A firm that rents equipment to survey crews, farms and universities needs a battery-powered, four-wheel mobile robot base for outdoor use. Renters bolt on their own instruments or arms and drive it by radio or over CAN 2.0B. Units are driven into kerbs, left in the rain and returned muddy. Yard staff must be able to change a battery, wheel or bent part. The base works on paths, rough grass and ruts, must keep its wheels on uneven ground, and must not tear turf when it turns.

It uses wheels the firm already stocks: 13 x 5.00-6 tyres, 324 mm across and 140 mm wide, on rims with a 54 mm centre bore and three M8 holes on a 90 mm circle. Payload plates use M6 screws in two rows 144 mm apart. A stop control to ISO 13850 must be within reach from behind.

| Target | Value |
|---|---|
| Yearly volume | 200 |
| Payload on top | 80 kg |
| Length x width x height | at most 1,050 x 820 x 380 mm |
| Mass | at most 80 kg |
| Ground clearance, laden and standing | at least 90 mm |
| Speed on the level | at least 8 km/h |
| Continuous slope, laden | 8 degrees |
| Dry sill from standstill, laden | 30 mm |
| Turning radius, middle of outer front tyre | at most 1.8 m |
| Stop from top speed, laden, dry | within 2 m |
| Distance per charge, laden | 20 km |
| Supply; total motor power | 48 V; 900 W |
| Payload outlets | 48 V 10 A, 24 V 15 A, 12 V 15 A |
| Payload fixing | anywhere along 650 mm |
| Battery change | within 5 minutes |
| Electrics; air temperature | IP42; -10 to 40 °C |

**Design reasoning**

**What the ground asks of the wheels**

I assume the base weighs 71 kg, so it weighs 151 kg laden: 1,481 N, or 370 N a wheel. An 8 degree slope takes 1,481 x sin 8° = 206 N, and 3% rolling resistance adds 44 N. The continuous push is therefore 250 N.

A 30 mm sill is harder. A 162 mm radius wheel needs a push of 94/132 of its load, so the front axle needs 0.71 x 740 = 526 N. That settles the peak torque.

**Turning without tearing turf**

Skid steering needs no steered joints. But with a 600 mm wheelbase and track, sliding all four tyres sideways takes up to 0.7 x 1,481 x 0.3 = 311 N m. That is 518 N, or 84 N m, on each side, and it scrapes grass. I steer the front wheels instead.

A rack moves 42 mm each way and turns the inner wheel 29.5 degrees and the outer 23.5. The middle of the outer front tyre then runs on a radius of about 1.63 m.

The kingpins stand 59 mm inside the tyres' middles. Twisting both tyres at standstill takes about 12 N m each. At full lock the tie rods' levers are only 52 and 102 mm, so the rack needs about 350 N. The worm-gear unit gives 9.5 N m on an 18 mm pitch radius, or 528 N, and 1,056 N at peak. If the whole 852 N peak drive push lands on one front wheel at full lock, the rack sees about 930 N. That is inside the peak, and the worm holds it without a brake.

**Two motors behind stock rims**

Hub motors would replace the stocked wheels. One motor with a differential would lose its push when a rear wheel goes light. I put two 400 W servos inside the body, which leaves 100 W for steering. Software sets their speed difference.

Each has a 20:1 right-angle gearbox: 1.27 x 20 x 0.9 = 23 N m. Two wheels push 2 x 23/0.162 = 284 N continuously and 852 N at the 69 N m peak. At 159 rpm the speed is 9.7 km/h. The gearbox is rated at 40 N m and 80 peak, the half shaft at 100.

Four M6 screws clamp each gearbox and its spacer to the side wall. At peak each takes 69/(4 x 0.0368) = 470 N, in the wall's own plane.

Two 6905 bearings carry each wheel, 23 mm apart. In a hard laden turn the outer wheel may carry 680 N. The inner bearing then sees (0.7 x 680 x 162 - 680 x 27)/23 + 340, or about 2.9 kN, below a static rating of about 4.5 kN.

**Keeping four wheels down under a low deck**

A swinging beam axle is simple and keeps four wheels down. But a beam at axle height, with 15 mm above its centre and 50 mm of travel, puts the body's floor at 227 mm. The body, shell and rails add 191 mm, which makes 418 mm against 380 allowed. Double wishbones leave the middle free, so the floor can lie at 153 mm.

The shocks have 30 mm of stroke, which gives the wheels about 50 mm of rise. Springs of 5.5 mm wire in front and 6 mm behind give about 30 and 38 N/mm. The empty base uses 23% of the stroke. With 80 kg aboard and no adjustment it would use about 70%, so a threaded collar winds down 10 mm and brings that to about 40%.

The wishbones are 6061 plate, 20 mm thick: a 14 mm bush bore leaves 3 mm above and below. They pivot on bolts in steel brackets, each placed by two dowels, so a new bracket puts its pivots back where they were.

**A steel trough that the payload stands on**

The body is one 3 mm steel sheet folded to a U, 210 mm wide. Two bulkheads and two shock towers are welded across it. The electrical box's lid closes the top against twist, on eight M6 screws and four dowels.

A shell that carried the payload would crack under bolted loads. Eight aluminium posts pass through it instead and hold the rails. The shell floats on foam washers round 12 mm necks in 14 mm holes. Each extruded rail has a slot for M6 nuts and is 747 mm long. Its screw heads lie flush with the slot's floor, so nuts slide past them.

**Energy, heat and stopping**

On grass at 5% resistance, 20 km takes 74 N x 20,000 m = 411 Wh at the wheels. At 60% efficiency, with 100 Wh for the electronics, that is about 790 Wh. The 48 V, 20 Ah pack holds 960 Wh.

Drivers and payload converters are screwed to the steel body, which takes their heat. Two braking resistors sit on a fan-cooled sink in the nose, away from the plastic tail.

The stop button first makes the drivers brake, and after 1.2 s cuts their torque and closes the spring brakes. Cutting power at once would lose the controlled braking and the steering. Only the rear wheels brake, and they unload as the base slows. At a grip of 0.7 I expect 2.4 m/s², so about 1.1 s and 1.5 m.

**Making 200 a year**

- Body, walls, brackets and boxes are laser-cut and folded. Pivot holes are drilled in line after bending, so bend error doesn't tilt a bolt.
- Wishbones, knuckles and uprights are milled; hubs and spacers are turned. One hub fits all four wheels, and one knuckle both sides.
- The shell is vacuum-formed, which asks for 3 degrees of draft and rounded edges.
- The side trims and tail are moulded, because their hollow bosses and channels can't be formed from one sheet.
- Motors, gearboxes, half shafts, dampers, ball joints, wheels and all electronics but the control board are bought. The gearbox's outline must be checked against the chosen supplier's.

**Wiring, assembly and service**

The harness runs inside the body, shell and tail. The resistor cables lie on the floor, in grooves under the battery guides. With the rails and shell off, three keyed plugs and eight screws free the electrical box. Bellows cover the rack.

After welding and coating come the belly plate, battery guides and six forward brackets. The drives slide in from the tail before the last two brackets, whose nuts would bar their way. Steering, power units, end walls, suspension corners, electrical box, battery, tail, shell, rails and wheels follow.

The hub cap is smaller than the rim's bore, so a wheel comes off after three bolts. The fuses and payload sockets lie under a hatch between the rails.

**Where the base stands against the brief**

| Target | Verdict |
|---|---|
| Volume | Not shown: the processes suit 200, but the suppliers' capacity must be confirmed |
| Payload | Not shown beyond a centred load at rest, 98 N a post on average: jolts, overhung loads and the rails' bending over 348 mm between posts must be worked out before release |
| Size | Length and height met: 924 and 344 mm against 1,050 and 380. Width met with the wheels straight, at 740 mm, but missed at full lock, where the front tyres spread: by about 6 mm standing laden, and 13 mm with the springs fully compressed. Before release, the front wishbones must be 8 mm shorter on each side, with tie rods to match and legs trimmed to clear the steering arm when a wheel hangs at full lock. That takes about 15 mm off and leaves only 2 mm, so the width must be measured on the first build, and the rack's forces at full lock must be worked out again |
| Mass | Met: 71 kg against 80 |
| Ground clearance | Met: about 104 mm against 90, under the front lower ball joints, less a few mm as the tyres flatten |
| Speed | Met: 9.7 km/h against 8 |
| Slope | Met on paths: 284 N against 250. To be tested on grass, which takes 280 at 5% resistance: if the push falls short, gearing of about 22:1 would give 312 N at 8.8 km/h |
| Sill | To be tested at a lower tyre pressure: the push suffices, but it needs a grip of 0.71, and I assume only 0.7 |
| Turning radius | Met: about 1.63 m, at worst 1.71, against 1.8 |
| Stopping | To be tested: about 1.5 m expected |
| Distance | To be tested: about 790 of 960 Wh, with nothing drawn from the outlets |
| Supply, motor power | Met: 48 V, 900 W |
| Outlets | Met, at all three ratings; the 48 V one follows the battery, from 42 to 54.6 V |
| Payload fixing | Met over 727 mm between the end caps' tongues, but to be tested at four 12 mm access holes in each rail, which narrow the slot's lips |
| Battery change | To be tested: four panel screws need a key, then one thumb screw |
| IP42 | To be tested on the box, battery and sealed units; the body round them is open below |
| Temperature | To be tested |
| ISO 13850 | Missed as long as the 24 V and 12 V outlets stay live during a stop; to be tested once the stop button cuts all three. Its black surround must also turn yellow, and it sits at 272 mm where the standard advises at least 600, so the buyer must be asked |
| Kerbs | Not shown: a strike's loads on wishbones, ball joints and rack are still to be worked out |
| Uneven ground | To be tested: an empty base's wheels drop only about 18 mm, so the buyer must name the deepest rut |
| Turf | To be tested: at full lock the front wheels disagree by about 2 degrees |

The buyer hasn't yet said whether the next three weak spots will do. A 50 mm step would need a grip above 1. With a full or cold battery, downhill speed is held to 3.5 km/h. Without a battery the brakes stay shut, so the base can't be pushed. The 24 V and 12 V outlets stay live during a stop to keep the renter's computer running, so the renter's own machinery must obey the stop signal. An arm that ignores it could crush someone, so before release the stop button itself must cut all three outlets until the operator enables the drives again. The renter's computer then needs a buffer battery, and an arm must hold itself up without power. With the battery at 42 V and converters of 90% efficiency, the three outlets draw up to 10 + 540/(0.9 x 42) = 24 A, but the 48 V outlet's relay carries only 20 A. Two larger relays in series, one on each of the stop button's contacts, still have to be chosen and given room and wiring in the electrical box. The model doesn't have these changes yet: it still has the longer front wishbones, with their tie rods and untrimmed legs, and lacks the stop button's yellow surround and its cut to all three outlets. With a front wheel hanging at full lock, the knuckle should clear its wishbone by under 2 mm; the first build must confirm that.

design.py (build123d, millimetres) builds the pieces and their assembly, and ends with product, the parts list, where each made piece names the folder of its shop programs. Its other words: bodies: what moves as one, the first standing still; joins: how the copies of a body hold; joints: a tree, each at 0 in the pose drawn; stops: copies that meet at the end of a range; loops: pins that close a linkage; couples: gears, screws, belts and cables; rolls: how it runs on the floor; springs: their two ends; cables: drawn only; order: each copy with the way it comes from, and how far; show: about six seconds of the product at work; along: threaded on before the wire is fixed; slings: cloth or cord fast to two bodies; carries: the load of its use; yearly: how many are made in a year; spec: the ratings, loads, sizes and flows of such a product; drives: what moves each axis; tools: tool points with their payload; tolerances: datums, sizes and fits that matter, by piece. Part 1 of 5:

FILE: design.py
"""Four-wheel robot base: Ackermann steering at the white nose (-x), two servo drives at the tail, double wishbones all round."""
import contextlib
import functools
import math

from build123d import *


# ---- Axles
AXLE_X, TRACK_Y, AXLE_Z = 300, 300, 162  # half the wheelbase, half the track, tyre radius

# ---- Wheels: stock 13 x 5.00-6 tyres on 6 inch rims, with a 54 mm centre bore and three M8 bolts on a 90 mm circle
TYRE_W, CROWN_R, RIDGE_R, BEAD_R, TYRE_WALL = 140, 78, 120, 76.2, 7
GROOVES, GROOVE_W, GROOVE_DEPTH = 14, 3.4, 3.5
LONG_GROOVE = [(0, 0.5), (9, 0), (20, 2), (30, 6.5), (41, 12.5), (54, 18), (66, 21)]  # degrees across the crown, degrees round the wheel
SHORT_GROOVE = [(30, 18), (35, 23), (45, 28), (56, 31), (66, 32)]
TREAD_CLOCK = {-1: 9, 1: 17.5}  # first groove on the front and rear tyres, degrees from the top
RIM_W, RIM_LIP_R, RIM_WELL_R, RIM_T = 114, 84, 65, 2
DISC_Y, DISC_T, RIM_BORE, BOLT_CIRCLE = 4, 4, 54, 90  # the disc's inner face, from the tyre's middle
CAP_D, CAP_T, CAP_CIRCLE, PILOT_H = 53.5, 1.5, 47, 13  # the hub's pilot stands out through the rim, which comes off over the cap
WHEEL_CLOCK = {(-1, -1): 18, (1, -1): -36, (-1, 1): 18, (1, 1): -36}  # first bolt, degrees from the top

# ---- Shell
DECK_Z, DECK_Y, SHOULDER_SLOPE, SHELL_T, SHELL_DRAFT, SHELL_EDGE_R = 330, 117, 0.4, 2.4, 3, 6.5
NOSE_X, SHELL_REAR_X = -447, 412
SHELL_PLAN = [(-435, 140), (71, 162), (117, 189), (416, 146.5), (424, 135), (SHELL_REAR_X, DECK_Y)]
SKIRT_EDGE = [(-460, 312), (-428, 312), (-417, 296), (71, 285), (117, 273), (390, 286), (401, 298), (440, 298)]
VENT_X, VENT_Z, VENT_L, VENT_H, VENT_R = 13, (303.5, 296.5), 20, 3, 8
DECK_PORT = [(-12, 49, 4), (118, 49, 4), (118, 27, 2), (137, 27, 4)]  # half of the opening under the hatch, with a neck for the payload's cables
HATCH_X, HATCH_Y, HATCH_T, HATCH_NOTCH = (-24, 138), 55, 3, (13, 28, 12)
HATCH_SCREWS = [(x, y) for x in (-8, 114) for y in (-45, 45)]
FRAME_X, FRAME_Y, FRAME_T, FRAME_LUG, FRAME_STANDOFF_L = (-24, 150), 61, 2.5, 6, 7  # a steel frame backs the deck under the gasket and carries the hatch's standoffs
FRAME_Z = DECK_Z - SHELL_T - FRAME_T
HATCH_Z, GASKET_T, GASKET_W = FRAME_Z + FRAME_STANDOFF_L, 3, 5  # the hatch seats on the standoffs and squeezes its foam by 30%
SEAL_T, SEAL_SQUEEZE, SEAL_SLIT, SEAL_SLITS_Y = 19, 1.2, 0.6, (-13.5, -4.5, 4.5, 13.5)  # foam under the hatch's notch, for four cables of 7 mm
POST_HOLE = 14  # room for the shell to grow and shrink from -20 to 50 C
WEDGE, WEDGE_T = [(72, 136.5), (388, 134), (388, 135.3), (110, 159.5), (121, 171.5), (120, 172.5), (71, 137.7)], 1
NOSE_LAMP_Y, NOSE_LAMP_Z, NOSE_LAMP_T = 128, (314, 324), 3.5

# ---- Side trims and tail
SEAM = 0.6
TRIM_PLAN, TRIM_WALL = [(109, 150), (117.5, 193), (139.5, 205), (414, 164.5), (414, 130)], 2.4
TRIM_FOOT = [(117.5, 273), (139.5, 267), (414, 282)]  # (x, z) under the three outer corners
STRIP_L, STRIP_H, STRIP_T, STRIP_RIBS, CHANNEL_DEPTH = 264, 18, 4, 6, 5.5
STRIP_RAMP, STRIP_DIP = 22, 2  # both ends slope into the channel
TRIM_CORNER_R, TRIM_ROOT_R = TRIM_WALL / 2, TRIM_WALL / 4  # inside a moulding: between its walls, and at bosses and in narrow wedges
TRIM_SCREW_AT, TRIM_SCREW_HOLE = (45, 150, 255), 4  # along the skirt
TAIL_X, TAIL_WALL = 433, 3
TAIL_CORNER_R, TAIL_ROOT_R = TAIL_WALL / 2, TAIL_WALL / 4
TAIL_PLAN = [(380, 169), (441, 161), (449, 156.5), (452, 143), (TAIL_X, DECK_Y)]
FIN_PLAN = [(380, 156.2), (447, 155), *TAIL_PLAN[-2:]]
FIN_TOP, FIN_FOOT, FIN_SLOPE, TAIL_SEAM_X, MOULD_DRAFT = 282, 236, 19, 414.5, 1.5
LEDGE_Z, SHUT_OFF = 280.5, 5  # each fin's top edge, under a side trim; the tail's mould shuts along it at this angle
PANEL_X, PANEL_Y, PANEL_Z, CONTROL_Z = 415, 96, (251, 294), 272  # recessed control panel
RECESS_WALL = 2  # thin, as the lower wall runs into the tail's floor
STOP_Y, POWER_Y, CHARGE_Y, RELEASE_Y = 30, -18, -58, 64
TAIL_SCREWS = [(y, z) for y in (-86, 86) for z in (259, 286)]
TAIL_SLEEVE, TAIL_WASHER, TAIL_BOSS_D = (8, 4.3, 15), (12, 4.3, 1), 13  # each screw clamps a metal sleeve, and the plastic only lies under its washer
MARKER_W, MARKER_H, MARKER_T, MARKER_Z = 7, 23, 1.6, 298.5

# ---- Payload rails, 30 x 13 with an 8.2 mm T-slot for M6 hammer nuts
RAIL_Y, RAIL_X, RAIL_W, RAIL_H = 72, (-382, 365), 30, 13
SLOT_W, SLOT_LIP, SLOT_ROOM, RAIL_FLOOR = 8.2, 2.5, 16.5, 4.5
SUNK_HEAD_D, LIP_HOLE = 11.2, 12  # ISO 10642 M5: the heads lie flush with the slot's floor, so nuts slide over them
END_CAP_L, TONGUE_L = 21, 10
END_CAP_GAP = 0.7  # over the deck: room for the stub of the gate

# ---- Main body
BODY_X, BODY_Y, BODY_Z, BODY_T, BEND_R = (-392, 400), 105, (153, 314), 3, 3
FLOOR_Z, INSERT_Y = BODY_Z[0] + BODY_T, BODY_Y - BODY_T - 0.15  # half the width of what is screwed between the sides
WELD_NUTS = {4: (9, 3.5, 6), 5: (10, 4, 7), 6: (11, 5, 8)}  # DIN 929: flats, height, hole in the sheet
NUT_HOLE = {size: hole for size, (_, _, hole) in WELD_NUTS.items()}
BAY_X, BAY_Z = 136, (166, 258)  # battery opening behind each side panel
BULKHEAD_X, FLANGE_W = 158, 32
BELLY_X, BELLY_Y, BELLY_SCREWS = (-130, 86), 101, [(x, y) for x in (-112, 38) for y in (-75, 75)]
FLOOR_PORT = (-22, 0, 140, 110)  # service opening over the belly plate
DOOR_X, DOOR_PAN_X, DOOR_Z, DOOR_T, DOOR_RISE = 157, 135, (154, 288), 1.5, 6
DOOR_KNEE, DOOR_FOOT = 11, 0.6  # the lower lip, above the flanges' ends
DOOR_SCREWS = [(x, z) for x in (-149, 149) for z in (179, 277)]
GUARD_Z, GUARD_T, GUARD_LEAN, GUARD_FACET = (214, 308), 2, 11, 15
GUARD_X, GUARD_BACK = -408, -374  # the facets' rear edge at z 283, and the wings' end
END_T, END_LIP, END_SCREW_IN, END_SCREW_Z = 3, 21, 12, (182, 226, 296)  # end walls
PLUG_NOTCH_Y, PLUG_NOTCH_Z = 36, 254  # the front bulkhead and the lid leave 20 mm for fingers on each side of the harness plug's nut
GROMMET_HOLE, GROMMET_Z, MOTOR_WINDOW = 40, 283, (70, 252)  # in the rear bulkhead; half the width and the top of the motors' window
CHASE_Y, CHASE_W, CHASE_H, CHASE_NOTCH = -61, 14, 5.5, (20, 10)  # the resistors' cables lie on the floor, under the battery's guides and the front bulkhead
TOWER_Y, TOWER_DEPTH = 139, 22
CLIP_SCREW_Y, CLIP_DROP, CLIP_BORES = -54, 20, {-1: 10, 1: 15}  # a clip under each tower holds a connector

# ---- Suspension: (y, z) of the pivots; stations along x are counted from the axle
LOWER_PIVOT, UPPER_PIVOT, SHOCK_TOP = (121, 165), (128, 243), (128, 276)
BRACKET_AT, SHOCK_AT = {-1: (-52, 52), 1: (-92, 52)}, {-1: 0, 1: -40}
BRACKET_X = [end * AXLE_X + u for end in (-1, 1) for u in BRACKET_AT[end]]
OUTER_Y, OUTER_DZ = {-1: 241, 1: 266}, 43  # ball joints in front, pins at the rear
BRACKET_W, BRACKET_T, BRACKET_Z, BRACKET_SCREW_Z = 36.2, 3, (153, 272), (177, 263)  # bent 0.2 wider inside than a milled fork
FORK_W = 30
DOWEL_D, DOWEL_L, DOWEL_Z = 5, 8, (191, 235)  # two dowels place each bracket within 0.1; a wishbone has 0.5 of end float
ARM_T, ARM_END_R, ARM_CORNER_R, EYE_W, PRONG_W = 20, 8, 5.5, 27.7, 13
SHAFT_CHANNEL = (20, 3)  # across both faces of a rear lower wishbone: 2 mm of room for the half shaft when the wheel hangs
BUSH_D, BUSH_L, SLEEVE_D = 14, 12, 11.94
SLEEVE_L, SLEEVE_TOLERANCE = FORK_W - 0.1, 0.035  # every sleeve slides into every fork, and its bolt draws the cheeks on to it
FRONT_SHOCK_S = 75  # from the pivot along the lower wishbone
BALL_D, BALL_SEAT, STUD_L, SHANK_L, LOCK_NUT_AT = 16, 15, 22, 40, 20  # ball joints
LOWER_BALL_D, LOWER_JOINT_D, LOWER_JOINT_PRESS = 18, 25, 0.06  # the lower joint carries the spring's load, 670 N at most, and sits in the wishbone itself
JOINT_EYE_R, JOINT_EYE_T, JOINT_EYE_STEP = 19, 12, 24  # its eye bears 18 MPa at the step
SHOCK_SEATS, SHOCK_STROKE = (26, 28), (-23, 7)  # spring seats from the eyes; the empty robot's wheels rise about 52 mm and drop about 18
DAMPER_D, DAMPER_L, COLLAR_T, COLLAR_RUN, LOCK_RING = 26, 82, 5, 10, (36, 4)  # the upper seat is a collar on a thread: wound down its run, it gives the laden robot 40% of sag
SHOCK_EYE_D, SHOCK_EYE_W, SHOCK_ROOM, SHOCK_BUSH = 24, 21.7, 16, (18, 10.5, 4)  # two polyurethane bushes in each eye: seat, its length, flange
SPRING_D, SPRING_WIRE, SPRING_COILS, SPRING_SQUEEZE = {-1: 40, 1: 42}, {-1: 5.5, 1: 6}, 7.5, 8.5  # 30 and 38 N/mm: the empty robot stands at 23% of the stroke
SPRING_SEAT_D, COLLAR_PILOT = 40, (28.6, 3)  # the collar's pilot centres the spring

# ---- Hubs and their carriers, as distances from the centre line: two 6905 bearings
CARRIER_Y, BEARING_Y, BEARING_W, BEARING_GAP = (254, 295), 257, 9, 14
BEARING_D, BEARING_BORE, BEARING_BALL, SHOULDER_D, CLIP_D, CLIP_W = 42, 25, 4.8, 38, 44.5, 1.85
CLIP_Y = BEARING_Y + 2 * BEARING_W + BEARING_GAP
HUB_D, HUB_T, HUB_NECK_D, PILOT_BORE = 106, 8, 29, 36
HUB_FACE_Y = TRACK_Y + DISC_Y
HUB_PLUG_L, AXLE_WASHER = 24, (21, 8.4, 4)  # in front
STUB_Y, STUB_THREAD, STUB_PLAY = (301, 314), 15, 0.04  # at the rear: the ends of the stub's spline and of its M15 x 1; the hub slides on with ISO 14's H9/h10, and the nut clamps it at 40 N m
STUB_WASHER, TAB_WASHER, AXLE_NUT, LOCK_SLOT = (28, 15, 2.5), (28, 21, 1), (25, 5), (4, 1.5)  # DIN 5406 MB2 and DIN 981 KM2; the slot for the inner tab
KNUCKLE_W, KNUCKLE_H, LUG_W, LUG_T, LUG_TIP = 84, 56, 24, 10, 10.5
LUG_CHAMFER = 7  # a lug's corners clear the lower wishbone when a hanging wheel is at full lock
UPRIGHT_R, UPRIGHT_H = 28, 108

TRAIL, ARM_TOE, STEER_ARM_Z, STEER_SCREW_Y = 100, 25, 174, (264.5, 285.5)
STEER_ARM_T, STEER_EYE_T, STEER_EYE_X, STEER_LEG_W = 15, 12, 84, 18
ARM_SLOT_W, ARM_SLOT_DEPTH, ARM_TONGUE_W, ARM_THREAD_L = 14, 4, 13.96, 14
ARM_SEAT_X, ARM_TONGUE_X = KNUCKLE_W / 2 - ARM_SLOT_DEPTH, KNUCKLE_W / 2 + 0.5
RACK_X, RACK_Z, RACK_HALF, RACK_TRAVEL, AXIAL_L = -197, 192, 101, 42, 14
RACK_D, RACK_PLAY, RACK_PITCH_LINE, RACK_FLAT_HALF = 18, 0.05, 6, 56  # a round rack, ground; its teeth are cut in a flat
STOP_PIN_D, STOP_PIN_L, RACK_GROOVE_W, RACK_GROOVE_FLOOR = 6, 12, 6.1, 5.8  # a pin in a groove ends the rack's travel and keeps its teeth square
RACK_BUSH_D, RACK_BUSH_L, BUSH_COLLAR, CUFF_D, CUFF_L = 22, 16, (26, 1.5), 23, 7  # bronze bushes, 3 MPa at peak; their outer ends carry the gaiters
GAITER_D, GAITER_ROOT_D, GAITER_WALL, GAITER_FOLDS = 33, 20, 1.1, 9
MODULE, PINION_TEETH, PINION_W, BACKLASH, RACK_GAPS = 1.5, 24, 14, 0.15, 23
PINION_R = MODULE * PINION_TEETH / 2
PINION_X = RACK_X - RACK_PITCH_LINE - PINION_R
STEER_PLATE_Z, STEER_PLATE_X, STEER_TONGUE_Y, STEER_EAR_Z = 210, (-222, -162), 40, 232
STEER_EAR_SCREWS = [(x, 222) for x in (-208, -170)]
STEER_BOLTS = [(PINION_X + x, y) for x in (-18, 8) for y in (-26, 26)]
RACK_BOX_X, RACK_BOX_Y, RACK_BOX_Z = (-247, -181), 33, RACK_Z - RACK_BUSH_D / 2 - 3
STEER_SHAFT_D, STEER_PILOT_D = 14, 24
RACK_PORT_X, RACK_PORT_W, RACK_PORT_Y, RACK_PORT_R = RACK_X - 2.5, 40, 90, 6  # it runs round the bend into the floor, for the tie rod of a hanging wheel at full lock
TIE_FLATS, TIE_CHAMFER = 15, 1.2  # hexagon bar: a spanner turns it to set the toe
TIE_NUT_AT = 23  # from the outer ball: the lock nut clears the steering arm when a hanging wheel is at full lock

# ---- Rear drives: 400 W servo with brake and encoder on a 20:1 right-angle gearbox, whose neck holds a 5:1 planetary stage and whose case a 4:1 hypoid stage
DRIVE_Y, DRIVE_Z, GEARBOX_S, GEARBOX_W, GEARBOX_REACH, GEAR_RATIO = 34, 194, 74, 64, 112, 20
HYPOID_OFFSET, PLANETARY_D, GEARBOX_SQUARE, GEARBOX_THREAD_L = 9, 54, 52, 13
MOTOR_S, MOTOR_L, MOTOR_SQUARE, MOTOR_PILOT_D, SHAFT_D = 60, 122, 49.5, 50, 14  # 60 mm servo flange, holes on a 70 circle
OUTPUT_D, OUTPUT_END_Y = 25, 98
SPLINE_ROOT, SPLINE_D, SPLINE_W, SPLINE_L = 16, 20, 4, 27  # ISO 14, 6 x 16 x 20: its flanks bear 40 MPa at 69 N m; the inner yoke slides on with H9/f9, 0.01 to 0.07 of play
MOUNT_S, MOUNT_BORE, MOUNT_KEY_HOLE = 68, 40, 9  # four M6 screws clamp each gearbox and its mount to the side wall, which takes the torque in its own plane: 470 N a screw at 69 N m
MOUNT_Y = DRIVE_Y + GEARBOX_W / 2
MOUNT_T, REGISTER_D, SPIGOT_D, SPIGOT_H = BODY_Y - BODY_T - MOUNT_Y, 48, 47.95, 2.5  # a spigot at each end, for the gearbox's register and the wall's port
INNER_CROSS_Y, OUTER_CROSS_Y, YOKE_D, PLUNGE = 113, 235, 30, (-4, 8)
SHAFT_PORT_D = REGISTER_D + 0.3

# ---- Battery box and its bay
BATTERY_X, BATTERY_Y, BATTERY_Z, CASE_T, LID_T = (-132, 62), (-70, 80), (168, 250), 1.5, 2
BATTERY_MID = sum(BATTERY_X) / 2
LID_GAP, LID_EAVE, LID_GASKET_T, LID_GASKET_W = 2, 2, 3, 10  # the case's rim squeezes the foam by a third
LID_SCREW_X, LID_SCREW_Z, HANDLE_GAP = (BATTERY_MID - 64, BATTERY_MID + 64), (222, 238), 33  # front and back; room for fingers
GUIDE_X, GUIDE_Y, GUIDE_FOOT_Y, GUIDE_SCREW_Y, GUIDE_TOP, GUIDE_W = (-140, 97), -BATTERY_Y[0], 97.5, 91.5, 188, 18
GUIDE_MOUTH, GUIDE_RAMP = (5, 10), 3  # lead-ins: the walls' ends widen by 5, and the feet ramp up at 30 degrees from 1 below the sill
LATCH_AT, LATCH_FOOT_X, GUIDE_NOTCH = (BATTERY_X[1] + 12, 181), GUIDE_X[1] + 10.5, (58, 174)  # the rear guide is notched for the motors' tails: half the width, and the floor
PLUG_Z, PLUG_SIZE, PLUG_SCREW_X, PLUG_FLANGE, STOP_PLATE_Y = 205, (48, 22), 31, (74, 28, 10), 92
KEEPER_Z, KEEPER_Y = 255, 72  # a hook over the battery's back edge
STOP_SCREWS = [(BATTERY_MID + x, 78) for x in (-24, 24)]

# ---- Electrical box: a closed tray under a lid that spans the bulkheads; behind it, under the hatch, is the room for the plugs
BOX_X, BOX_Y, BOX_Z, BOX_T, BOX_FLANGE, BOX_SEAM = (-140, 40), 97, 260, 2, 20, 0.6
BOX_SCREWS = [(a * 182, b * y) for a in (-1, 1) for b in (-1, 1) for y in (56, 88)]  # the lid closes the body's U: 100 N m of twist put 400 N on an M6 screw, which holds 1000 by friction
BOX_DOWELS = [(a * 182, b * 44) for a in (-1, 1) for b in (-1, 1)]
TRAY_SCREWS = [(x, y) for x in (BOX_X[0] + 13, BOX_X[1] - 13) for y in (-60, 60)]
LID_TAB, LID_END_X, LID_LIP, LID_PLAY, LID_DRIP, CORNER_GAP, BEAD_W = (BULKHEAD_X + FLANGE_W, 95), 156, 12, 0.8, 3, 0.4, 4
LID_WINDOW = [(46, 72, 8), (98, 72, 8), (108, 34, 8), (118, 19, 6), (135.5, 19, 3)]
SOCKET_Z, SOCKET_D, HARNESS_SOCKET_D, SOCKET_BACK, HARNESS_PLUG_L = 285, 20, 30, 16, 50
INSERTS = {"Outlet 48 V": (2, 3), "Outlet 24 V": (3, 3), "Outlet 12 V": (4, 2.5), "Charge socket": (5, 2), "CAN socket": (7, 1.5)}  # contacts and their size: no plug fits another's socket
IN_LINE_D, IN_LINE_L = {-1: 12.5, 1: 20}, {-1: 30, 1: 40}  # each half of the connectors for the nose lamp and the tail
OUTLET_Y = {"Outlet 48 V": 40.5, "Outlet 24 V": 13.5, "Outlet 12 V": -13.5, "CAN socket": -40.5}  # they face the tail, with 85 mm for a plug and its cable's bend
HARNESS_AT = {"Battery socket": (1, 73), "Rear socket": (1, -73), "Front socket": (-1, 0)}  # the wall, and y
CONTACTOR_AT, RELAY_AT, AUXILIARY_AT = (-96, 68), (-48, 24), (-42, 68)
FUSE_AT, FUSE_BODY, FUSE_NECK, FUSE_LIFT = (3, 0), (32, 92, 20), (22, 70, 16), 30  # it stands on spacers in the tray and is wired with the lid off; its cover reaches through the lid, under the hatch
FUSE_GASKET_T, FUSE_GASKET_W = 3, 5  # the lid squeezes it by a third
BOARD_AT, BOARD_SIZE, BOARD_HOLE_IN, BOARD_LIFT, BOARD_T = (-66, -52), (104, 76), 4.5, 8, 1.6
BOARD_PLUGS = {"front": (-46, 14), "receiver": (-46, -14), "coil": (-28, 32), "supply": (-10, 32), "relay": (6, 32), "battery": (26, 32), "user": (46, 18), "tail": (46, 0), "drives": (46, -18)}
RECEIVER_AT, RECEIVER_HOLE = (-66, 7), (-108, 7)

# ---- What gives off heat is screwed to the steel body
DRIVER_AT, DRIVER_SIZE = (280, 258), (112, 48, 30)  # (x, z) on each side wall: 20 W at 1.1 W/K is 18 K
FLOOR_CONVERTER_AT, WALL_CONVERTER_AT, CONVERTER_SIZE = (-330, 45), (-AXLE_X, 226), (72, 72, 30)  # on the floor, and (x, z) on the right wall: 27 W at 1.1 W/K is 25 K
SINK_AT, SINK_SIZE, SINK_WALLS, SINK_CHANNELS = (-313, -47), (100, 80, 83), (10, 13), (15, 3.4, 4.8)  # in the front bay, under both braking resistors: 170 W at 0.25 K/W is 43 K
RESISTOR_AT, RESISTOR_SIZE, RESISTOR_EAR = [(SINK_AT[0], SINK_AT[1] + y) for y in (-20, 20)], (100, 38, 12), (10, 2)
FAN_S, FAN_T, FAN_BORE, FAN_HUB, FAN_BLADES = 80, 25, 76, 35, 7  # it draws the bay's air through the sink, and blows it out through the front wall
FAN_Z, GRILLE_SLOTS, GRILLE_PITCH, GRILLE_SLOT = FLOOR_Z + 42, 11, 7, (66, 4)
UNIT_SCREWS = {"driver": [(-46, 0), (46, 0)], "converter": [(-26, -26), (26, 26)], "contactor": [(-16, 0), (16, 0)], "relay": [(-9, 0), (9, 0)], "auxiliary": [(-20, 0), (20, 0)], "resistor": [(-45, 0), (45, 0)],
               "fuse box": [(x, y) for x in (-10, 10) for y in (-27, 27)], "heat sink": [(x, y) for x in (-40, 40) for y in (-25, 25)]}

# ---- Posts that take the payload from the rails straight into the body
POST_X = (-AXLE_X + SHOCK_AT[-1], -174, 174, AXLE_X + SHOCK_AT[1])
POST_D, POST_NECK, POST_NECK_H, POST_WASHER_T = 20, 12, 4.4, 3  # the rails seat on the necks; the formed deck, 2.4 to 3 thick, floats on foam washers
RAIL_POSTS = [(x, y) for x in POST_X for y in (-RAIL_Y, RAIL_Y)]


# ---------------------------------------------------------------- helpers
LOW = (Align.CENTER, Align.CENTER, Align.MIN)
HIGH = (Align.CENTER, Align.CENTER, Align.MAX)
X, Y, Z = Vector(1, 0, 0), Vector(0, 1, 0), Vector(0, 0, 1)


def facing(point, z_dir, x_dir=None):
    """A place whose z axis points along z_dir."""
    z_dir = Vector(z_dir).normalized()
    x_dir = Vector(x_dir) if x_dir is not None else Y if abs(z_dir.X) > 0.8 else X
    return Plane(Vector(point), x_dir - z_dir * x_dir.dot(z_dir), z_dir).location


def both_sides(half):
    """A half outline and its mirror image in the second coordinate."""
    return [*half, *[(a, -b, *r) for a, b, *r in reversed(half) if b]]


def outline(points, radius=0):
    """A flat face through points; a point's third number, or radius, rounds its corner."""
    with BuildSketch() as face:
        with BuildLine():
            Polyline(*[p[:2] for p in points], close=True)
        make_face()
        for p in points:
            if r := p[2] if len(p) > 2 else radius:
                fillet(face.vertices().sort_by_distance((p[0], p[1], 0))[0], r)
    flat = face.sketch.face()
    return flat if flat.normal_at().Z > 0 else -flat


def shrunk(points, inset):
    """An outline with all its sides moved in."""
    with BuildSketch() as face:
        add(outline(points))
        if inset:
            offset(amount=-inset, kind=Kind.INTERSECTION)
    return face.sketch.face()


def folded(points, thickness, radius):
    """Section of a bent sheet: points run along one face, and the metal lies to their left."""
    ways = [(Vector(b) - Vector(a)).normalized() for a, b in zip(points, points[1:])]
    near, far = [], []
    for k, p in enumerate(points):
        a, b = ways[max(k - 1, 0)], ways[min(k, len(ways) - 1)]
        q = Vector(p) + Z.cross(a + b) * (thickness / (1 + a.dot(b)))
        turn = a.cross(b).Z
        radii = (0, 0) if abs(turn) < 1e-6 else (radius + thickness, radius) if turn > 0 else (radius, radius + thickness)
        near.append((*p, radii[0]))
        far.append((q.X, q.Y, radii[1]))
    return outline(near + far[::-1])


def prism(face, plane, start, end):
    """A flat face, laid on plane and drawn out from start to end along its normal."""
    return Solid.extrude(plane.offset(start) * face, plane.z_dir * (end - start))


def turned(profile):
    """A solid of revolution about z from (radius, z) points."""
    return Solid.revolve(Plane.XZ * outline(profile), 360, Axis.Z)


def bore(point, way, diameter, depth, tip=False):
    """A hole from point along way; tip adds the drill's cone."""
    r = diameter / 2
    return facing(point, way) * turned([(0, 0), (r, 0), (r, depth), (0, depth + (0.6 * r if tip else 0))])


def tapped(point, way, size, depth):
    """A blind tapped hole: the thread at its major diameter, then the tap drill's run-out and cone."""
    r, core, end = size / 2, (size - PITCH[size]) / 2, depth + 2 * PITCH[size]
    return facing(point, way) * turned([(0, 0), (r, 0), (r, depth), (core, depth), (core, end), (0, end + 0.6 * core)])


def grown(solid, radius):
    """A convex solid with all its faces moved out by radius, which rounds every edge."""
    with BuildPart() as body:
        add(solid)
        offset(amount=radius, kind=Kind.ARC)
    return body.part


def cut(*tools):
    add(list(tools), mode=Mode.SUBTRACT)


def unit_screws(unit, *places):
    return [(x + u, y + v) for x, y in places for u, v in UNIT_SCREWS[unit]]


def ring_of(diameter, count=3, start=90):
    return [(diameter / 2 * math.cos(a), diameter / 2 * math.sin(a)) for a in (math.radians(start + 360 * k / count) for k in range(count))]


PITCH = {3: 0.5, 4: 0.7, 5: 0.8, 6: 1, 8: 1.25, 10: 1.5}
CLEAR = {3: 3.4, 4: 4.5, 5: 5.5, 6: 6.6, 8: 9}
STANDOFF_D = 4.2  # self-clinching, M3
SIDE = Plane.XZ  # drawn as (x, z); its normal is -y
END = Plane.YZ  # drawn as (y, z); its normal is +x


# ---------------------------------------------------------------- shell, trims, rails
def shoulder_z(y):
    return DECK_Z - SHOULDER_SLOPE * max(abs(y) - DECK_Y, 0)


def roof(inset=0.0, radius=0):
    """All that lies under the deck and its two shoulders."""
    drop, edge = inset * math.hypot(1, SHOULDER_SLOPE), DECK_Y - inset * math.tan(math.atan(SHOULDER_SLOPE) / 2)
    half = [(edge, DECK_Z - inset, radius), (260, shoulder_z(260) - drop, 0), (260, 200, 0)]
    return prism(outline([*half, *[(-y, z, r) for y, z, r in reversed(half)]]), END, -480, 480)


def shell_plan(grow):
    """The shell seen from above, with its bowed nose, grown by so much all round."""
    with BuildSketch() as plan:
        with BuildLine():
            corners = both_sides(SHELL_PLAN)
            Polyline(*corners)
            ThreePointArc(corners[-1], (NOSE_X, 0), corners[0])
        make_face()
        fillet(plan.vertices(), 8)
        offset(amount=grow)
    return plan.sketch.face()


def skirt_body(inset, foot, top):
    """All that the shell's drafted sides enclose between two heights."""
    slope = math.tan(math.radians(SHELL_DRAFT))
    with BuildPart() as body:
        loft([Plane.XY.offset(z) * shell_plan((DECK_Z - 10 - z) * slope - inset) for z in (foot, top)], ruled=True)
    return body.part


@functools.cache
def shell_body(inset=0.0, foot=262, rounded=True):
    """The shell as one solid, inset from its outer face."""
    with BuildPart() as body:
        add(skirt_body(inset, foot, DECK_Z + 4))
        add(roof(inset, 10 - inset), mode=Mode.INTERSECT)
        if rounded:
            tops = body.faces().filter_by(lambda f: f.normal_at().Z > 0.8)
            rim = [e for f in tops for e in f.edges() if sum(any(e.is_same(o) for o in g.edges()) for g in tops) == 1]
            fillet(rim, SHELL_EDGE_R - inset)
    return body.part.solid()


def skirt_place(side, along, z, inset=0.0):
    """A place on the skirt behind a side trim; its z axis points out of the shell."""
    a, b = (Vector(x, side * y, DECK_Z - 10) for x, y in SHELL_PLAN[2:4])
    way = (b - a).normalized()
    out, slope = Z.cross(way) * side, math.tan(math.radians(SHELL_DRAFT))
    return facing(a + way * along + Z * (z - a.Z) + out * ((a.Z - z) * slope - inset), out + Z * slope, way)


def trim_screw_places(side, inset=0.0):
    return [skirt_place(side, along, 283 + along * 0.05, inset) for along in TRIM_SCREW_AT]


def vent_ends(side):
    """A vent is sawn from inside by a disc of radius VENT_R, whose middle runs between these points."""
    a, b = (Vector(x, side * y) for x, y in SHELL_PLAN[:2])
    way, depth = (b - a).normalized(), 5.5
    middle = a + way * ((VENT_X - a.X) / way.X) - Z.cross(way) * side * (depth - 1)
    run = VENT_L / 2 - math.sqrt(VENT_R**2 - depth**2)
    return middle - way * run, middle + way * run


def make_top_shell():
    with BuildPart() as shell:
        add(shell_body())
        cut(shell_body(SHELL_T, 258))
        cut(prism(outline([*SKIRT_EDGE, (440, 240), (-460, 240)]), SIDE, -230, 230))
        for side, z in [(side, z) for side in (-1, 1) for z in VENT_Z]:
            with BuildSketch(Plane.XY.offset(z)):
                start, end = vent_ends(side)
                SlotCenterPoint((start + end) / 2, end, 2 * VENT_R)
            extrude(amount=VENT_H / 2, both=True, mode=Mode.SUBTRACT)
        with BuildSketch(Plane.XY.offset(DECK_Z)):
            add(outline(both_sides(DECK_PORT)))
            with Locations(*RAIL_POSTS):
                Circle(POST_HOLE / 2)
        extrude(amount=6, both=True, mode=Mode.SUBTRACT)
        cut(*[place * bore((0, 0, 3), -Z, TRIM_SCREW_HOLE, 9) for side in (-1, 1) for place in trim_screw_places(side)])
        cut(bore((NOSE_X - 3, 0, sum(NOSE_LAMP_Z) / 2), X, 5, 9))  # the lamp's lead
    return shell.part


def make_hatch():
    depth, mouth, root = HATCH_NOTCH
    front, rear = HATCH_X
    with BuildPart() as hatch:
        with BuildSketch():
            add(outline(both_sides([(front, HATCH_Y - 8), (front + 4, HATCH_Y), (rear - 4, HATCH_Y), (rear, HATCH_Y - 8), (rear, mouth), (rear - depth, root)]), 2))
            with Locations(*HATCH_SCREWS):
                Circle(CLEAR[3] / 2, mode=Mode.SUBTRACT)
        extrude(amount=HATCH_T)
    return hatch.part


def make_hatch_frame():
    """Glued under the deck, round its opening; a lug in each corner takes a standoff."""
    (front, edge, _), (rear, _, _), (_, neck, _), (end, _, _) = DECK_PORT
    (x0, _), (x1, y) = HATCH_SCREWS[0], HATCH_SCREWS[-1]
    lug, seal = y - FRAME_LUG, neck + SEAL_SQUEEZE + 0.3
    opening = [(front, lug), (x0 + FRAME_LUG, lug), (x0 + FRAME_LUG, edge), (x1 - FRAME_LUG, edge), (x1 - FRAME_LUG, lug), (rear, lug), (rear, seal), (end + 1, seal)]
    with BuildPart() as frame:
        with BuildSketch():
            with Locations((sum(FRAME_X) / 2, 0)):
                RectangleRounded(FRAME_X[1] - FRAME_X[0], 2 * FRAME_Y, 8)
            add(outline(both_sides(opening), 3), mode=Mode.SUBTRACT)
            with Locations(*HATCH_SCREWS):
                Circle(STANDOFF_D / 2, mode=Mode.SUBTRACT)
        extrude(amount=FRAME_T)
    return frame.part


def make_hatch_gasket():
    """Foam, drawn at its free thickness; it runs round the opening and ends on both sides of the cable seal."""
    (x0, y, corner), (x1, _, _), (_, neck, _), _ = DECK_PORT
    with BuildPart() as gasket:
        with BuildSketch():
            with Locations(((x0 + x1) / 2, 0)):
                for reach, mode in ((GASKET_W, Mode.ADD), (0, Mode.SUBTRACT)):
                    RectangleRounded(x1 - x0 + 2 * reach, 2 * (y + reach), corner + reach, mode=mode)
            with Locations((x1, 0)):
                Rectangle(4 * GASKET_W, 2 * (neck + SEAL_SQUEEZE), mode=Mode.SUBTRACT)
        extrude(amount=GASKET_T)
    return gasket.part


def make_cable_seal():
    """Foam, drawn free: the opening's neck presses its slits shut. A payload's cables are laid in them and leave by the hatch's notch"""
    (x0, neck, _), (x1, _, corner) = DECK_PORT[2:]
    with BuildPart() as seal:
        with BuildSketch():
            add(outline(both_sides([(x0, neck + SEAL_SQUEEZE, 1), (x1 + 0.5, neck + SEAL_SQUEEZE, corner)])))
            with Locations(*[(x0, y) for y in SEAL_SLITS_Y]):
                Rectangle(2 * (x1 - x0 - 4), SEAL_SLIT, mode=Mode.SUBTRACT)
        extrude(amount=SEAL_T)
    return seal.part


def make_shoulder_wedge():
    """Drawn flat: y runs down the shoulder from the deck's edge."""
    with BuildPart() as wedge:
        extrude(outline([(x, (y - DECK_Y) * math.hypot(1, SHOULDER_SLOPE)) for x, y in WEDGE]), WEDGE_T / 2, both=True)
    return wedge.part


def make_nose_lamp():
    """A flexible LED light bar in a smoked sleeve, as it lies on the nose."""
    with BuildPart() as lamp:
        add(shell_body(-NOSE_LAMP_T, 300, False))
        cut(shell_body(-0.1, 290, False))
        with BuildSketch(END.offset(NOSE_X - 10)):
            with Locations((0, sum(NOSE_LAMP_Z) / 2)):
                RectangleRounded(2 * NOSE_LAMP_Y, NOSE_LAMP_Z[1] - NOSE_LAMP_Z[0], 4.5)
        extrude(amount=30, mode=Mode.INTERSECT)
    return lamp.part


def strip_place(side):
    """The middle of a side trim's channel, on its outer face; z points outward."""
    a, b = (Vector(x, side * y, (shoulder_z(y) + z) / 2 + 0.5) for (x, y), (_, z) in zip(TRIM_PLAN[2:4], TRIM_FOOT[1:]))
    return facing(a + (b - a) * 0.495, Z.cross(b - a) * side, b - a)


def trim_place(side):
    """A side trim is drawn on the skirt: z = 0 is its back, and z is the way that its mould opens."""
    return skirt_place(side, 0, 280, -0.1)


def trim_facets(inset=0.0, back=0.0):
    """The right trim without its channel, run on by so much behind its back."""
    corners = [Vector(x, y, z) for (x, y), (_, z) in zip(TRIM_PLAN[1:4], TRIM_FOOT)]
    inward = -Plane(trim_place(1)).z_dir - Z * math.tan(math.radians(MOULD_DRAFT))
    plan = shrunk(TRIM_PLAN, inset)
    with BuildPart() as body:
        add(prism(plan, Plane.XY, 255, DECK_Z))
        add(roof(inset), mode=Mode.INTERSECT)
        for a, b in zip(corners, corners[1:]):
            up = inward.cross(b - a).normalized()
            split(bisect_by=Plane(a + up * inset, z_dir=up))
        split(bisect_by=Plane(trim_place(1)).offset(-back))
    return trim_place(1).inverse() * body.part


def trim_channel(radius=0):
    with BuildPart() as channel:
        for depth, front, rear, edge in ((-0.01, 2, 5, 2.25), (CHANNEL_DEPTH, 0.5, 0.5, 0.6)):
            with BuildSketch(Plane(strip_place(1)).offset(-depth)):
                with Locations((-STRIP_L / 2 - front, -STRIP_H / 2 - edge)):
                    Rectangle(STRIP_L + front + rear, STRIP_H + 2 * edge, align=Align.MIN)
        loft()
        if radius:
            mouth = channel.faces().sort_by(Axis((0, 0, 0), Plane(strip_place(1)).z_dir))[-1]
            fillet(channel.edges() - mouth.edges(), radius)
    return trim_place(1).inverse() * channel.part


def trim_skin():
    """The right trim as one solid."""
    with BuildPart() as skin:
        add(trim_facets())
        cut(trim_channel(TRIM_ROOT_R))
    return skin.part


def trim_hollow():
    """The room behind the channel's floor, and the wedges beside its ends and its upper wall"""
    faces = trim_channel().faces()
    floor, ends, upper = faces.sort_by(Axis.Z)[0], faces.sort_by(Axis.X)[::5], min(faces, key=lambda face: face.normal_at().Y)
    with BuildPart() as hollow:
        for face, r in ((floor, TRIM_CORNER_R), *[(wall, TRIM_ROOT_R) for wall in (*ends, upper)]):
            behind = Plane(face.center(), z_dir=face.normal_at()).offset(TRIM_WALL + r)
            add(grown(split(trim_facets(TRIM_WALL + r, 3), behind, mode=Mode.PRIVATE), r))
    return hollow.part


@functools.cache
def make_right_side_trim():
    bosses = [trim_place(1).inverse() * place for place in trim_screw_places(1, -0.1)]
    with BuildPart() as room:
        add(trim_hollow())
        cut(*[place * turned([(0, -7), (3.5, -7), (3.8, 14), (0, 14)]) for place in bosses])
        fillet(room.edges().filter_by(lambda edge: edge.is_closed and edge.center().Z > 0), TRIM_ROOT_R)
    with BuildPart() as trim:
        add(trim_skin())
        cut(room.part, *[place * turned([(0, 0), (1.4, 0), (1.3, 8, TRIM_ROOT_R), (0, 8)]) for place in bosses])  # pilots for 3.5 screws
    return trim.part


def make_left_side_trim():
    with BuildPart() as trim:
        add(mirror(make_right_side_trim(), Plane.XZ, mode=Mode.PRIVATE))
    return trim.part


def strip_section(top):
    pitch, edge = STRIP_H / STRIP_RIBS, STRIP_H / 2
    ribs = [(pitch * (k + a) - edge, top - b) for k in range(STRIP_RIBS) for a, b in ((0, 1), (0.3, 0), (0.7, 0))]
    return [(edge + 0.1, 0), (-edge - 0.1, 0), *ribs, (edge, top - 1)]


def make_ribbed_strip():
    end = STRIP_L / 2
    stations = [(-end, STRIP_T - STRIP_DIP), (STRIP_RAMP - end, STRIP_T), (end - STRIP_RAMP, STRIP_T), (end, STRIP_T - STRIP_DIP)]
    with BuildPart() as strip:
        loft([END.offset(x) * outline(strip_section(top)) for x, top in stations], ruled=True)
    return strip.part


def marker_place(side):
    a, b = (Vector(x, side * y, MARKER_Z) for x, y in TAIL_PLAN[1:3])
    return facing((a + b) / 2, Z.cross(b - a) * side, b - a)


def tail_slope(z, angle, inset=0.0):
    """An underside of the tail, which rises toward +x."""
    return (Pos(BODY_X[1], 0, z) * Rot(0, -angle, 0) * Plane.XY).offset(inset)


def tail_blocks(inset=0.0):
    """The tail's upper band and the fins under it; both narrow toward +x for the mould."""
    lean, blocks = Pos(TAIL_SEAM_X, 0, DECK_Z) * Rot(0, 1, 0) * Pos(-TAIL_SEAM_X, 0, -DECK_Z), []
    for plan, foot, angle, top in ((TAIL_PLAN, FIN_TOP - 0.4, MOULD_DRAFT, DECK_Z + 2), (FIN_PLAN, FIN_FOOT, FIN_SLOPE, FIN_TOP + 8)):
        with BuildPart() as block:
            add(prism(shrunk(both_sides(plan), inset), Plane.XY, foot - 10, top))
            add(lean * roof(inset), mode=Mode.INTERSECT)
            split(bisect_by=tail_slope(foot, angle, inset))
            split(bisect_by=END.offset(BODY_X[1]))
            if inset:
                fillet(block.edges().filter_by(lambda edge: edge.center().X > BODY_X[1] + 1 and edge.center().Z < top - 1), TAIL_CORNER_R)
        blocks.append(block.part)
    return blocks


def panel_recess(floor=0.0, wall=0.0):
    """The recess of the control panel; with its floor and walls, what it takes from the tail's hollow."""
    z0, z1 = PANEL_Z
    with BuildPart() as recess:
        with BuildSketch(END.offset(PANEL_X - floor)):
            with Locations((0, (z0 + z1) / 2)):
                RectangleRounded(2 * (PANEL_Y + wall), z1 - z0 + 2 * wall, 4 + wall)
        extrude(amount=30, taper=-MOULD_DRAFT)
        fillet(recess.faces().sort_by(Axis.X)[0].edges(), wall or TAIL_CORNER_R)
    return recess.part


def recess_root(wall, radius):
    """The recess's back, blended into the tail's rear wall or its floor."""
    with BuildPart() as root:
        add([panel_recess(TAIL_WALL, RECESS_WALL), wall * Box(70, 2 * BODY_Y, 2, align=HIGH)])
        split(bisect_by=END.offset(TAIL_X - 1), keep=Keep.BOTTOM)
        fillet(root.edges().filter_by(lambda edge: wall.contains(edge.center()) and PANEL_Y < edge.length < 2 * PANEL_Y), radius)
    return root.part


def tail_skin():
    """The tail as one solid."""
    with BuildPart() as skin:
        add(tail_blocks())
        cut(panel_recess())
    return skin.part


def tail_relief():
    """What the shell and the side trims take from the tail's front."""
    run, top = TAIL_SEAM_X - BODY_X[1] + 1, DECK_Z + 40
    notch = outline([(TAIL_SEAM_X - run, LEDGE_Z - run * math.tan(math.radians(SHUT_OFF))), (TAIL_SEAM_X, LEDGE_Z), (TAIL_SEAM_X, top), (TAIL_SEAM_X - run, top)])
    with BuildPart() as relief:
        add(skirt_body(-SEAM, SKIRT_EDGE[-1][1] - SEAM, top))
        add([prism(notch, SIDE, *sorted((side * 140, side * 200))) for side in (-1, 1)])
    return relief.part


def make_tail_surround():
    front, hole = BODY_X[1], TAIL_SLEEVE[0] / 2 + 0.1
    with BuildPart() as room:
        add(tail_blocks(TAIL_WALL))
        cut(recess_root(Plane((TAIL_X - TAIL_WALL, 0, CONTROL_Z), Z, -X), TAIL_CORNER_R))
        cut(recess_root(tail_slope(FIN_FOOT, FIN_SLOPE, TAIL_WALL), TAIL_ROOT_R))
        cut(*[facing((front, y, z), X) * turned([(0, 0), (TAIL_BOSS_D / 2, 0), (TAIL_BOSS_D / 2 + 0.3, 13), (0, 13)]) for y, z in TAIL_SCREWS])
        fillet(room.edges().filter_by(lambda edge: edge.is_closed and edge.center().X > front + 1), TAIL_ROOT_R)
    with BuildPart() as tail:
        add(tail_skin())
        cut(room.part)
        cut(tail_relief())
        cut(*[facing((front, y, z), X) * turned([(0, 0), (hole + 0.2, 0), (hole, PANEL_X - front), (0, PANEL_X - front)]) for y, z in TAIL_SCREWS])
        cut(*[bore((PANEL_X - 5, y, CONTROL_Z), X, d, 8) for y, d in ((STOP_Y, 22.3), (POWER_Y, 19.4), (RELEASE_Y, 19.4), (CHARGE_Y, 20.4))])
        cut(*[marker_place(side) * bore((0, 0, 1), -Z, 4, TAIL_WALL + 2) for side in (-1, 1)])  # the lamps' leads
    return tail.part


def make_marker_lamp():
    with BuildPart() as lamp:
        Box(MARKER_W, MARKER_H, MARKER_T, align=LOW)
        fillet(lamp.edges().group_by(Axis.Z)[-1], 0.8)
    return lamp.part


def rail_section():
    """Outer outline and the two side chambers, as (y, z)."""
    half = [(RAIL_W / 2 - 0.8, 0), (RAIL_W / 2, 0.8), (RAIL_W / 2, RAIL_H - 1.2), (RAIL_W / 2 - 1.2, RAIL_H), (SLOT_W / 2, RAIL_H), (SLOT_W / 2, RAIL_H - SLOT_LIP), (SLOT_ROOM / 2, RAIL_H - SLOT_LIP), (SLOT_ROOM / 2, RAIL_FLOOR)]
    chamber = [(SLOT_ROOM / 2 + 1.6, 2), (RAIL_W / 2 - 1.8, 2), (RAIL_W / 2 - 1.8, RAIL_H - 2), (SLOT_ROOM / 2 + 1.6, RAIL_H - 2)]
    return [*half, *[(-y, z) for y, z in reversed(half)]], [chamber, [(-y, z) for y, z in reversed(chamber)]]


def make_payload_rail():
    outer, chambers = rail_section()
    with BuildPart() as rail:
        add(prism(outline(outer), END, *RAIL_X))
        cut(*[prism(outline(chamber), END, *RAIL_X) for chamber in chambers])
        cut(*[bore((x, 0, RAIL_FLOOR), Z, LIP_HOLE, RAIL_H) for x in POST_X])
        with Locations(*[(x, 0, RAIL_FLOOR) for x in POST_X]):
            CounterSinkHole(CLEAR[5] / 2, SUNK_HEAD_D / 2, counter_sink_angle=90)
    return rail.part

def tapered_bar(*stations):
    """A loft along x through rectangles (x, y0, y1, z0, z1)."""
    return Solid.make_loft([Wire.make_polygon([(x, y0, z0), (x, y1, z0), (x, y1, z1), (x, y0, z1)]) for x, y0, y1, z0, z1 in stations], ruled=True)


def end_cap_skin():
    w = RAIL_W / 2
    return tapered_bar((0, -w, w, END_CAP_GAP, RAIL_H + 1.4), (END_CAP_L, 0.4 - w, w - 0.4, END_CAP_GAP + 0.3, 2))


def make_rail_end_cap():
    w, slot, low, high = RAIL_W / 2 - 2, SLOT_ROOM / 2 - 0.05, RAIL_FLOOR + 0.05, RAIL_H - SLOT_LIP - 0.05
    with BuildPart() as room:  # with two ribs that run on as prongs in the rail's slot
        add(tapered_bar((0, -w, w, 2.4, RAIL_H - 1), (13, 0.3 - w, w - 0.3, 2.6, 4.3)))
        cut(*[tapered_bar((0, y - 0.9, y + 0.9, 0, RAIL_H), (14, y - 1.1, y + 1.1, 0, RAIL_H)) for y in (0.9 - slot, slot - 0.9)])
    with BuildPart() as cap:
        add(end_cap_skin())
        cut(room.part)
        add([tapered_bar((-TONGUE_L, y - 0.7, y + 0.7, low + 0.3, high - 0.3), (0, y - 0.9, y + 0.9, low, high)) for y in (0.9 - slot, slot - 0.9)])
        add(tapered_bar((-2.5, -w - 1.9, w + 1.9, RAIL_H + 0.3, RAIL_H + 1.3), (0, -w - 2, w + 2, RAIL_H + 0.2, RAIL_H + 1.4)))
    return cap.part


# ---------------------------------------------------------------- wheels (z is the axle and points outward)
def tread_groove(path, side):
    """The cutter of one groove, lofted across the crown."""
    def point(across, around, lift=0.0):
        a, t = math.radians(across), math.radians(around)
        r = AXLE_Z - CROWN_R + (CROWN_R + lift) * math.cos(a)
        return Vector(r * math.sin(t), r * math.cos(t), side * (CROWN_R + lift) * math.sin(a))

    sections = []
    for k, p in enumerate(path):
        way = point(*path[min(k + 1, len(path) - 1)]) - point(*path[max(k - 1, 0)])
        up = point(*p, 1) - point(*p)
        wide = way.cross(up).normalized() * (GROOVE_W / 2 * (0.7 if k == 0 else 1))
        deep = GROOVE_DEPTH * (0.6 if k == len(path) - 1 else 1)
        sections.append(Wire.make_polygon([point(*p, -deep) + wide * 0.6, point(*p, 4) + wide * 1.3, point(*p, 4) - wide * 1.3, point(*p, -deep) - wide * 0.6]))
    return Solid.make_loft(sections)


def make_tyre():
    centre, w, seat = AXLE_Z - CROWN_R, TYRE_W / 2, RIM_W / 2 - 4
    reach = math.asin((w - 2) / CROWN_R)
    crown = [(centre + CROWN_R * math.cos(reach * k / 4), CROWN_R * math.sin(reach * k / 4)) for k in range(-4, 5)]
    wall = [crown[-1], (RIDGE_R - 1, w), (RIDGE_R - 4, w - 0.5), (RIM_LIP_R + 0.5, seat + 3), (RIM_LIP_R + 0.5, seat), (BEAD_R, seat), (BEAD_R, seat - 10), (RIM_LIP_R + 3, seat - 7), (RIDGE_R - 3, w - TYRE_WALL - 1), (143, 37), (AXLE_Z - TYRE_WALL - 1, 0)]
    with BuildPart() as tyre:
        with BuildSketch(Plane.XZ):
            with BuildLine():
                Spline(*crown)
                Polyline(*both_sides(wall))
            make_face()
        revolve(axis=Axis.Z)
        grooves = [Rot(0, 0, 0 if side > 0 else 3) * tread_groove(path, side) for side in (-1, 1) for path in (LONG_GROOVE, SHORT_GROOVE)]
        cut(*[Rot(0, 0, 360 * k / GROOVES) * groove for k in range(GROOVES) for groove in grooves])
    return tyre.part


def make_rim():
    """The bought wheel's tyre valve is left off"""
    w, seat = RIM_W / 2, RIM_W / 2 - 4
    outside = [(RIM_LIP_R - 0.8, w), (RIM_LIP_R, w - 0.8), (RIM_LIP_R, seat), (BEAD_R, seat), (BEAD_R, seat - 13), (RIM_WELL_R + RIM_T, 14)]
    inside = [(RIM_WELL_R, 14.4), (BEAD_R - RIM_T, seat - 12.6), (BEAD_R - RIM_T, seat + 0.5), (BEAD_R - 0.5, seat + 2), (RIM_LIP_R - 4, seat + 2), (RIM_LIP_R - 2.5, w)]
    flip = lambda points: [(r, -z) for r, z in reversed(points)]
    disc = [(RIM_WELL_R, DISC_Y), (RIM_BORE / 2, DISC_Y), (RIM_BORE / 2, DISC_Y + DISC_T), (RIM_WELL_R - 4, DISC_Y + DISC_T), (RIM_WELL_R - 1.5, DISC_Y + DISC_T + 1.5)]
    with BuildPart() as rim:
        add(turned([*outside, *flip(outside), *flip(inside), *disc, *inside]))
        with Locations(*[(x, y, DISC_Y) for x, y in ring_of(BOLT_CIRCLE)]):
            Cylinder(CLEAR[8] / 2, DISC_T, align=LOW, mode=Mode.SUBTRACT)
    return rim.part


def make_hub_cap():
    with BuildPart() as cap:
        with BuildSketch():
            Circle(CAP_D / 2)
            with Locations(*ring_of(CAP_CIRCLE)):
                Circle(CLEAR[3] / 2, mode=Mode.SUBTRACT)
        extrude(amount=CAP_T)
    return cap.part


# ---------------------------------------------------------------- main body and its sheet metal
def end_screws(end):
    """(x, z) of the screws that hold the front (-1) or rear (1) wall."""
    return [(BODY_X[end > 0] - end * END_SCREW_IN, z) for z in END_SCREW_Z]


def bracket_screws():
    return [(x, z) for x in BRACKET_X for z in BRACKET_SCREW_Z]


def bracket_dowels():
    return [(x, z) for x in BRACKET_X for z in DOWEL_Z]


GEARBOX_HOLES = [(a * GEARBOX_SQUARE / 2, b * GEARBOX_SQUARE / 2) for a in (-1, 1) for b in (-1, 1)]
MOUNT_SCREWS = [(AXLE_X + u, DRIVE_Z + v) for u, v in GEARBOX_HOLES]
DOWEL_SLIP = DOWEL_D + 0.02
GUIDE_SCREWS = [(x, y) for x in GUIDE_X for y in (-GUIDE_SCREW_Y, GUIDE_SCREW_Y)]
FLOOR_UNIT_SCREWS = unit_screws("converter", FLOOR_CONVERTER_AT) + unit_screws("heat sink", SINK_AT)


def on_flange(points):
    """Those of the points that lie on the rear bulkhead's flange; the front one has the same."""
    return [(x, y) for x, y in points if BULKHEAD_X < x < BULKHEAD_X + FLANGE_W]


FLANGE_NUTS = {5: on_flange(RAIL_POSTS), 6: on_flange(BOX_SCREWS)}


def rack_port():
    """A window with round corners in a side wall and the floor; its origin is their outer corner."""
    with BuildPart() as port:
        with BuildSketch(SIDE):
            RectangleRounded(RACK_PORT_W, 2 * (STEER_PLATE_Z - BODY_Z[0]), RACK_PORT_R)
        extrude(amount=BODY_Y, both=True)
        with BuildSketch():
            RectangleRounded(RACK_PORT_W, 2 * (BODY_Y - RACK_PORT_Y), RACK_PORT_R)
        extrude(amount=BODY_Z[0], both=True, mode=Mode.INTERSECT)
    return port.part


def battery_opening():
    with BuildSketch() as opening:
        with Locations((0, sum(BAY_Z) / 2)):
            RectangleRounded(2 * BAY_X, BAY_Z[1] - BAY_Z[0], 1.9)
    return opening.sketch.face()


def make_main_body():
    z0, z1 = BODY_Z
    with BuildPart() as body:
        add(prism(folded([(-BODY_Y, z1), (-BODY_Y, z0), (BODY_Y, z0), (BODY_Y, z1)], BODY_T, BEND_R), END, *BODY_X))
        with BuildSketch(SIDE):
            add(battery_opening())
            with Locations(*[(end * AXLE_X + SHOCK_AT[end], z1) for end in (-1, 1)]):
                Rectangle(BRACKET_W + 0.4, 2 * TOWER_DEPTH)
            with Locations((AXLE_X, DRIVE_Z)):
                Circle(SHAFT_PORT_D / 2)
            for points, d in ((bracket_screws(), CLEAR[8]), (STEER_EAR_SCREWS, CLEAR[6]), (DOOR_SCREWS, NUT_HOLE[5]), (end_screws(-1) + end_screws(1), CLEAR[5]),
                              (bracket_dowels(), DOWEL_SLIP), (unit_screws("driver", DRIVER_AT), CLEAR[4]), (MOUNT_SCREWS, CLEAR[6])):
                with Locations(*points):
                    Circle(d / 2)
        extrude(amount=BODY_Y, both=True, mode=Mode.SUBTRACT)
        cut(*[bore((x, BODY_Y, z), -Y, CLEAR[4], BODY_T) for x, z in unit_screws("converter", WALL_CONVERTER_AT)])
        cut(*[Pos(RACK_PORT_X, side * BODY_Y, z0) * rack_port() for side in (-1, 1)])
        with BuildSketch(Plane.XY.offset(z0)):
            with Locations(FLOOR_PORT[:2]):
                RectangleRounded(*FLOOR_PORT[2:], 12)
            for points, d in ((BELLY_SCREWS, NUT_HOLE[5]), (GUIDE_SCREWS + STOP_SCREWS, CLEAR[5]), (FLOOR_UNIT_SCREWS, CLEAR[4])):
                with Locations(*points):
                    Circle(d / 2)
        extrude(amount=BODY_T, mode=Mode.SUBTRACT)
    return body.part


def bulkhead(end):
    """Its flange points to +x, away from the battery bay."""
    half, top = BODY_Y - BODY_T - 0.1, BODY_Z[1]
    with BuildPart() as wall:
        add(prism(folded([(FLANGE_W, top), (0, top), (0, FLOOR_Z)], BODY_T, BEND_R), SIDE, -half, half))
        with BuildSketch(END):
            with Locations((-half, FLOOR_Z), (half, FLOOR_Z)):
                Rectangle(8, 8, rotation=45)
            if end < 0:
                with Locations((0, top)):
                    RectangleRounded(2 * PLUG_NOTCH_Y, 2 * (top - PLUG_NOTCH_Z), 12)
                with Locations((-CHASE_Y, FLOOR_Z)):
                    RectangleRounded(CHASE_NOTCH[0], 2 * CHASE_NOTCH[1], 4)
            else:
                with Locations((HARNESS_AT["Rear socket"][1], GROMMET_Z)):
                    Circle(GROMMET_HOLE / 2)
                with Locations((0, FLOOR_Z)):
                    RectangleRounded(2 * MOTOR_WINDOW[0], 2 * (MOTOR_WINDOW[1] - FLOOR_Z), 6)
        extrude(amount=FLANGE_W, mode=Mode.SUBTRACT)
        for points, d in (*[(points, NUT_HOLE[size]) for size, points in FLANGE_NUTS.items()], (on_flange(BOX_DOWELS), DOWEL_D)):
            with Locations(*[(x - BULKHEAD_X, y, top) for x, y in points]):
                Hole(d / 2, BODY_T)
    return wall.part


def make_front_bulkhead():
    return bulkhead(-1)


def make_rear_bulkhead():
    return bulkhead(1)


def make_shock_tower():
    w, top, (eye_y, eye_z) = BRACKET_W / 2, BODY_Z[1], SHOCK_TOP
    half = [(TOWER_Y, top + 1, 0), (TOWER_Y, eye_z - 8.5, 7), (eye_y - 11, eye_z - 8.5, 7), (BODY_Y + 3, top - TOWER_DEPTH, 2)]
    with BuildPart() as tower:
        add(prism(folded([(w, eye_z - 12), (w, top), (-w, top), (-w, eye_z - 12)], BRACKET_T, BEND_R), SIDE, -TOWER_Y, TOWER_Y))
        add(prism(outline([*half, *[(-y, z, r) for y, z, r in reversed(half)]]), END, -w - 1, w + 1), mode=Mode.INTERSECT)
        cut(*[bore((-w, y, eye_z), X, 8.1, BRACKET_W) for y in (-eye_y, eye_y)])
        cut(*[bore((0, y, top), -Z, NUT_HOLE[5], BRACKET_T) for y in (-RAIL_Y, CLIP_SCREW_Y, RAIL_Y)])
    return tower.part


def end_wall(end):
    """Its face lies on x = 0 and its lips point to -x, into the body."""
    half = INSERT_Y
    with BuildPart() as wall:
        add(prism(folded([(-END_LIP, -half), (0, -half), (0, half), (-END_LIP, half)], END_T, BEND_R), Plane.XY, FLOOR_Z + BEND_R + 0.2, BODY_Z[1] - 4))
        cut(*[bore((-END_SCREW_IN, -half, z), Y, NUT_HOLE[5], 2 * half) for z in END_SCREW_Z])
        with BuildSketch(END):
            if end > 0:
                with Locations((0, CONTROL_Z)):
                    RectangleRounded(2 * (RELEASE_Y + 14), 36, 8)  # for the backs of the controls
                with Locations(*TAIL_SCREWS):
                    Circle(NUT_HOLE[4] / 2)
            else:
                with Locations((-SINK_AT[1], FAN_Z)):
                    with GridLocations(GRILLE_PITCH, 0, GRILLE_SLOTS, 1):
                        SlotOverall(*GRILLE_SLOT, rotation=90)  # the fan's grille
        extrude(amount=-END_T, mode=Mode.SUBTRACT)
    return wall.part


def make_front_wall():
    return end_wall(-1)


def make_rear_wall():
    return end_wall(1)


def guard_plane():
    """The nose guard's section lies on this plane, square to its leaning front."""
    lean = math.radians(GUARD_LEAN)
    return Plane((GUARD_X, 0, 283), (math.cos(lean), 0, math.sin(lean)), (-math.sin(lean), 0, math.cos(lean)))
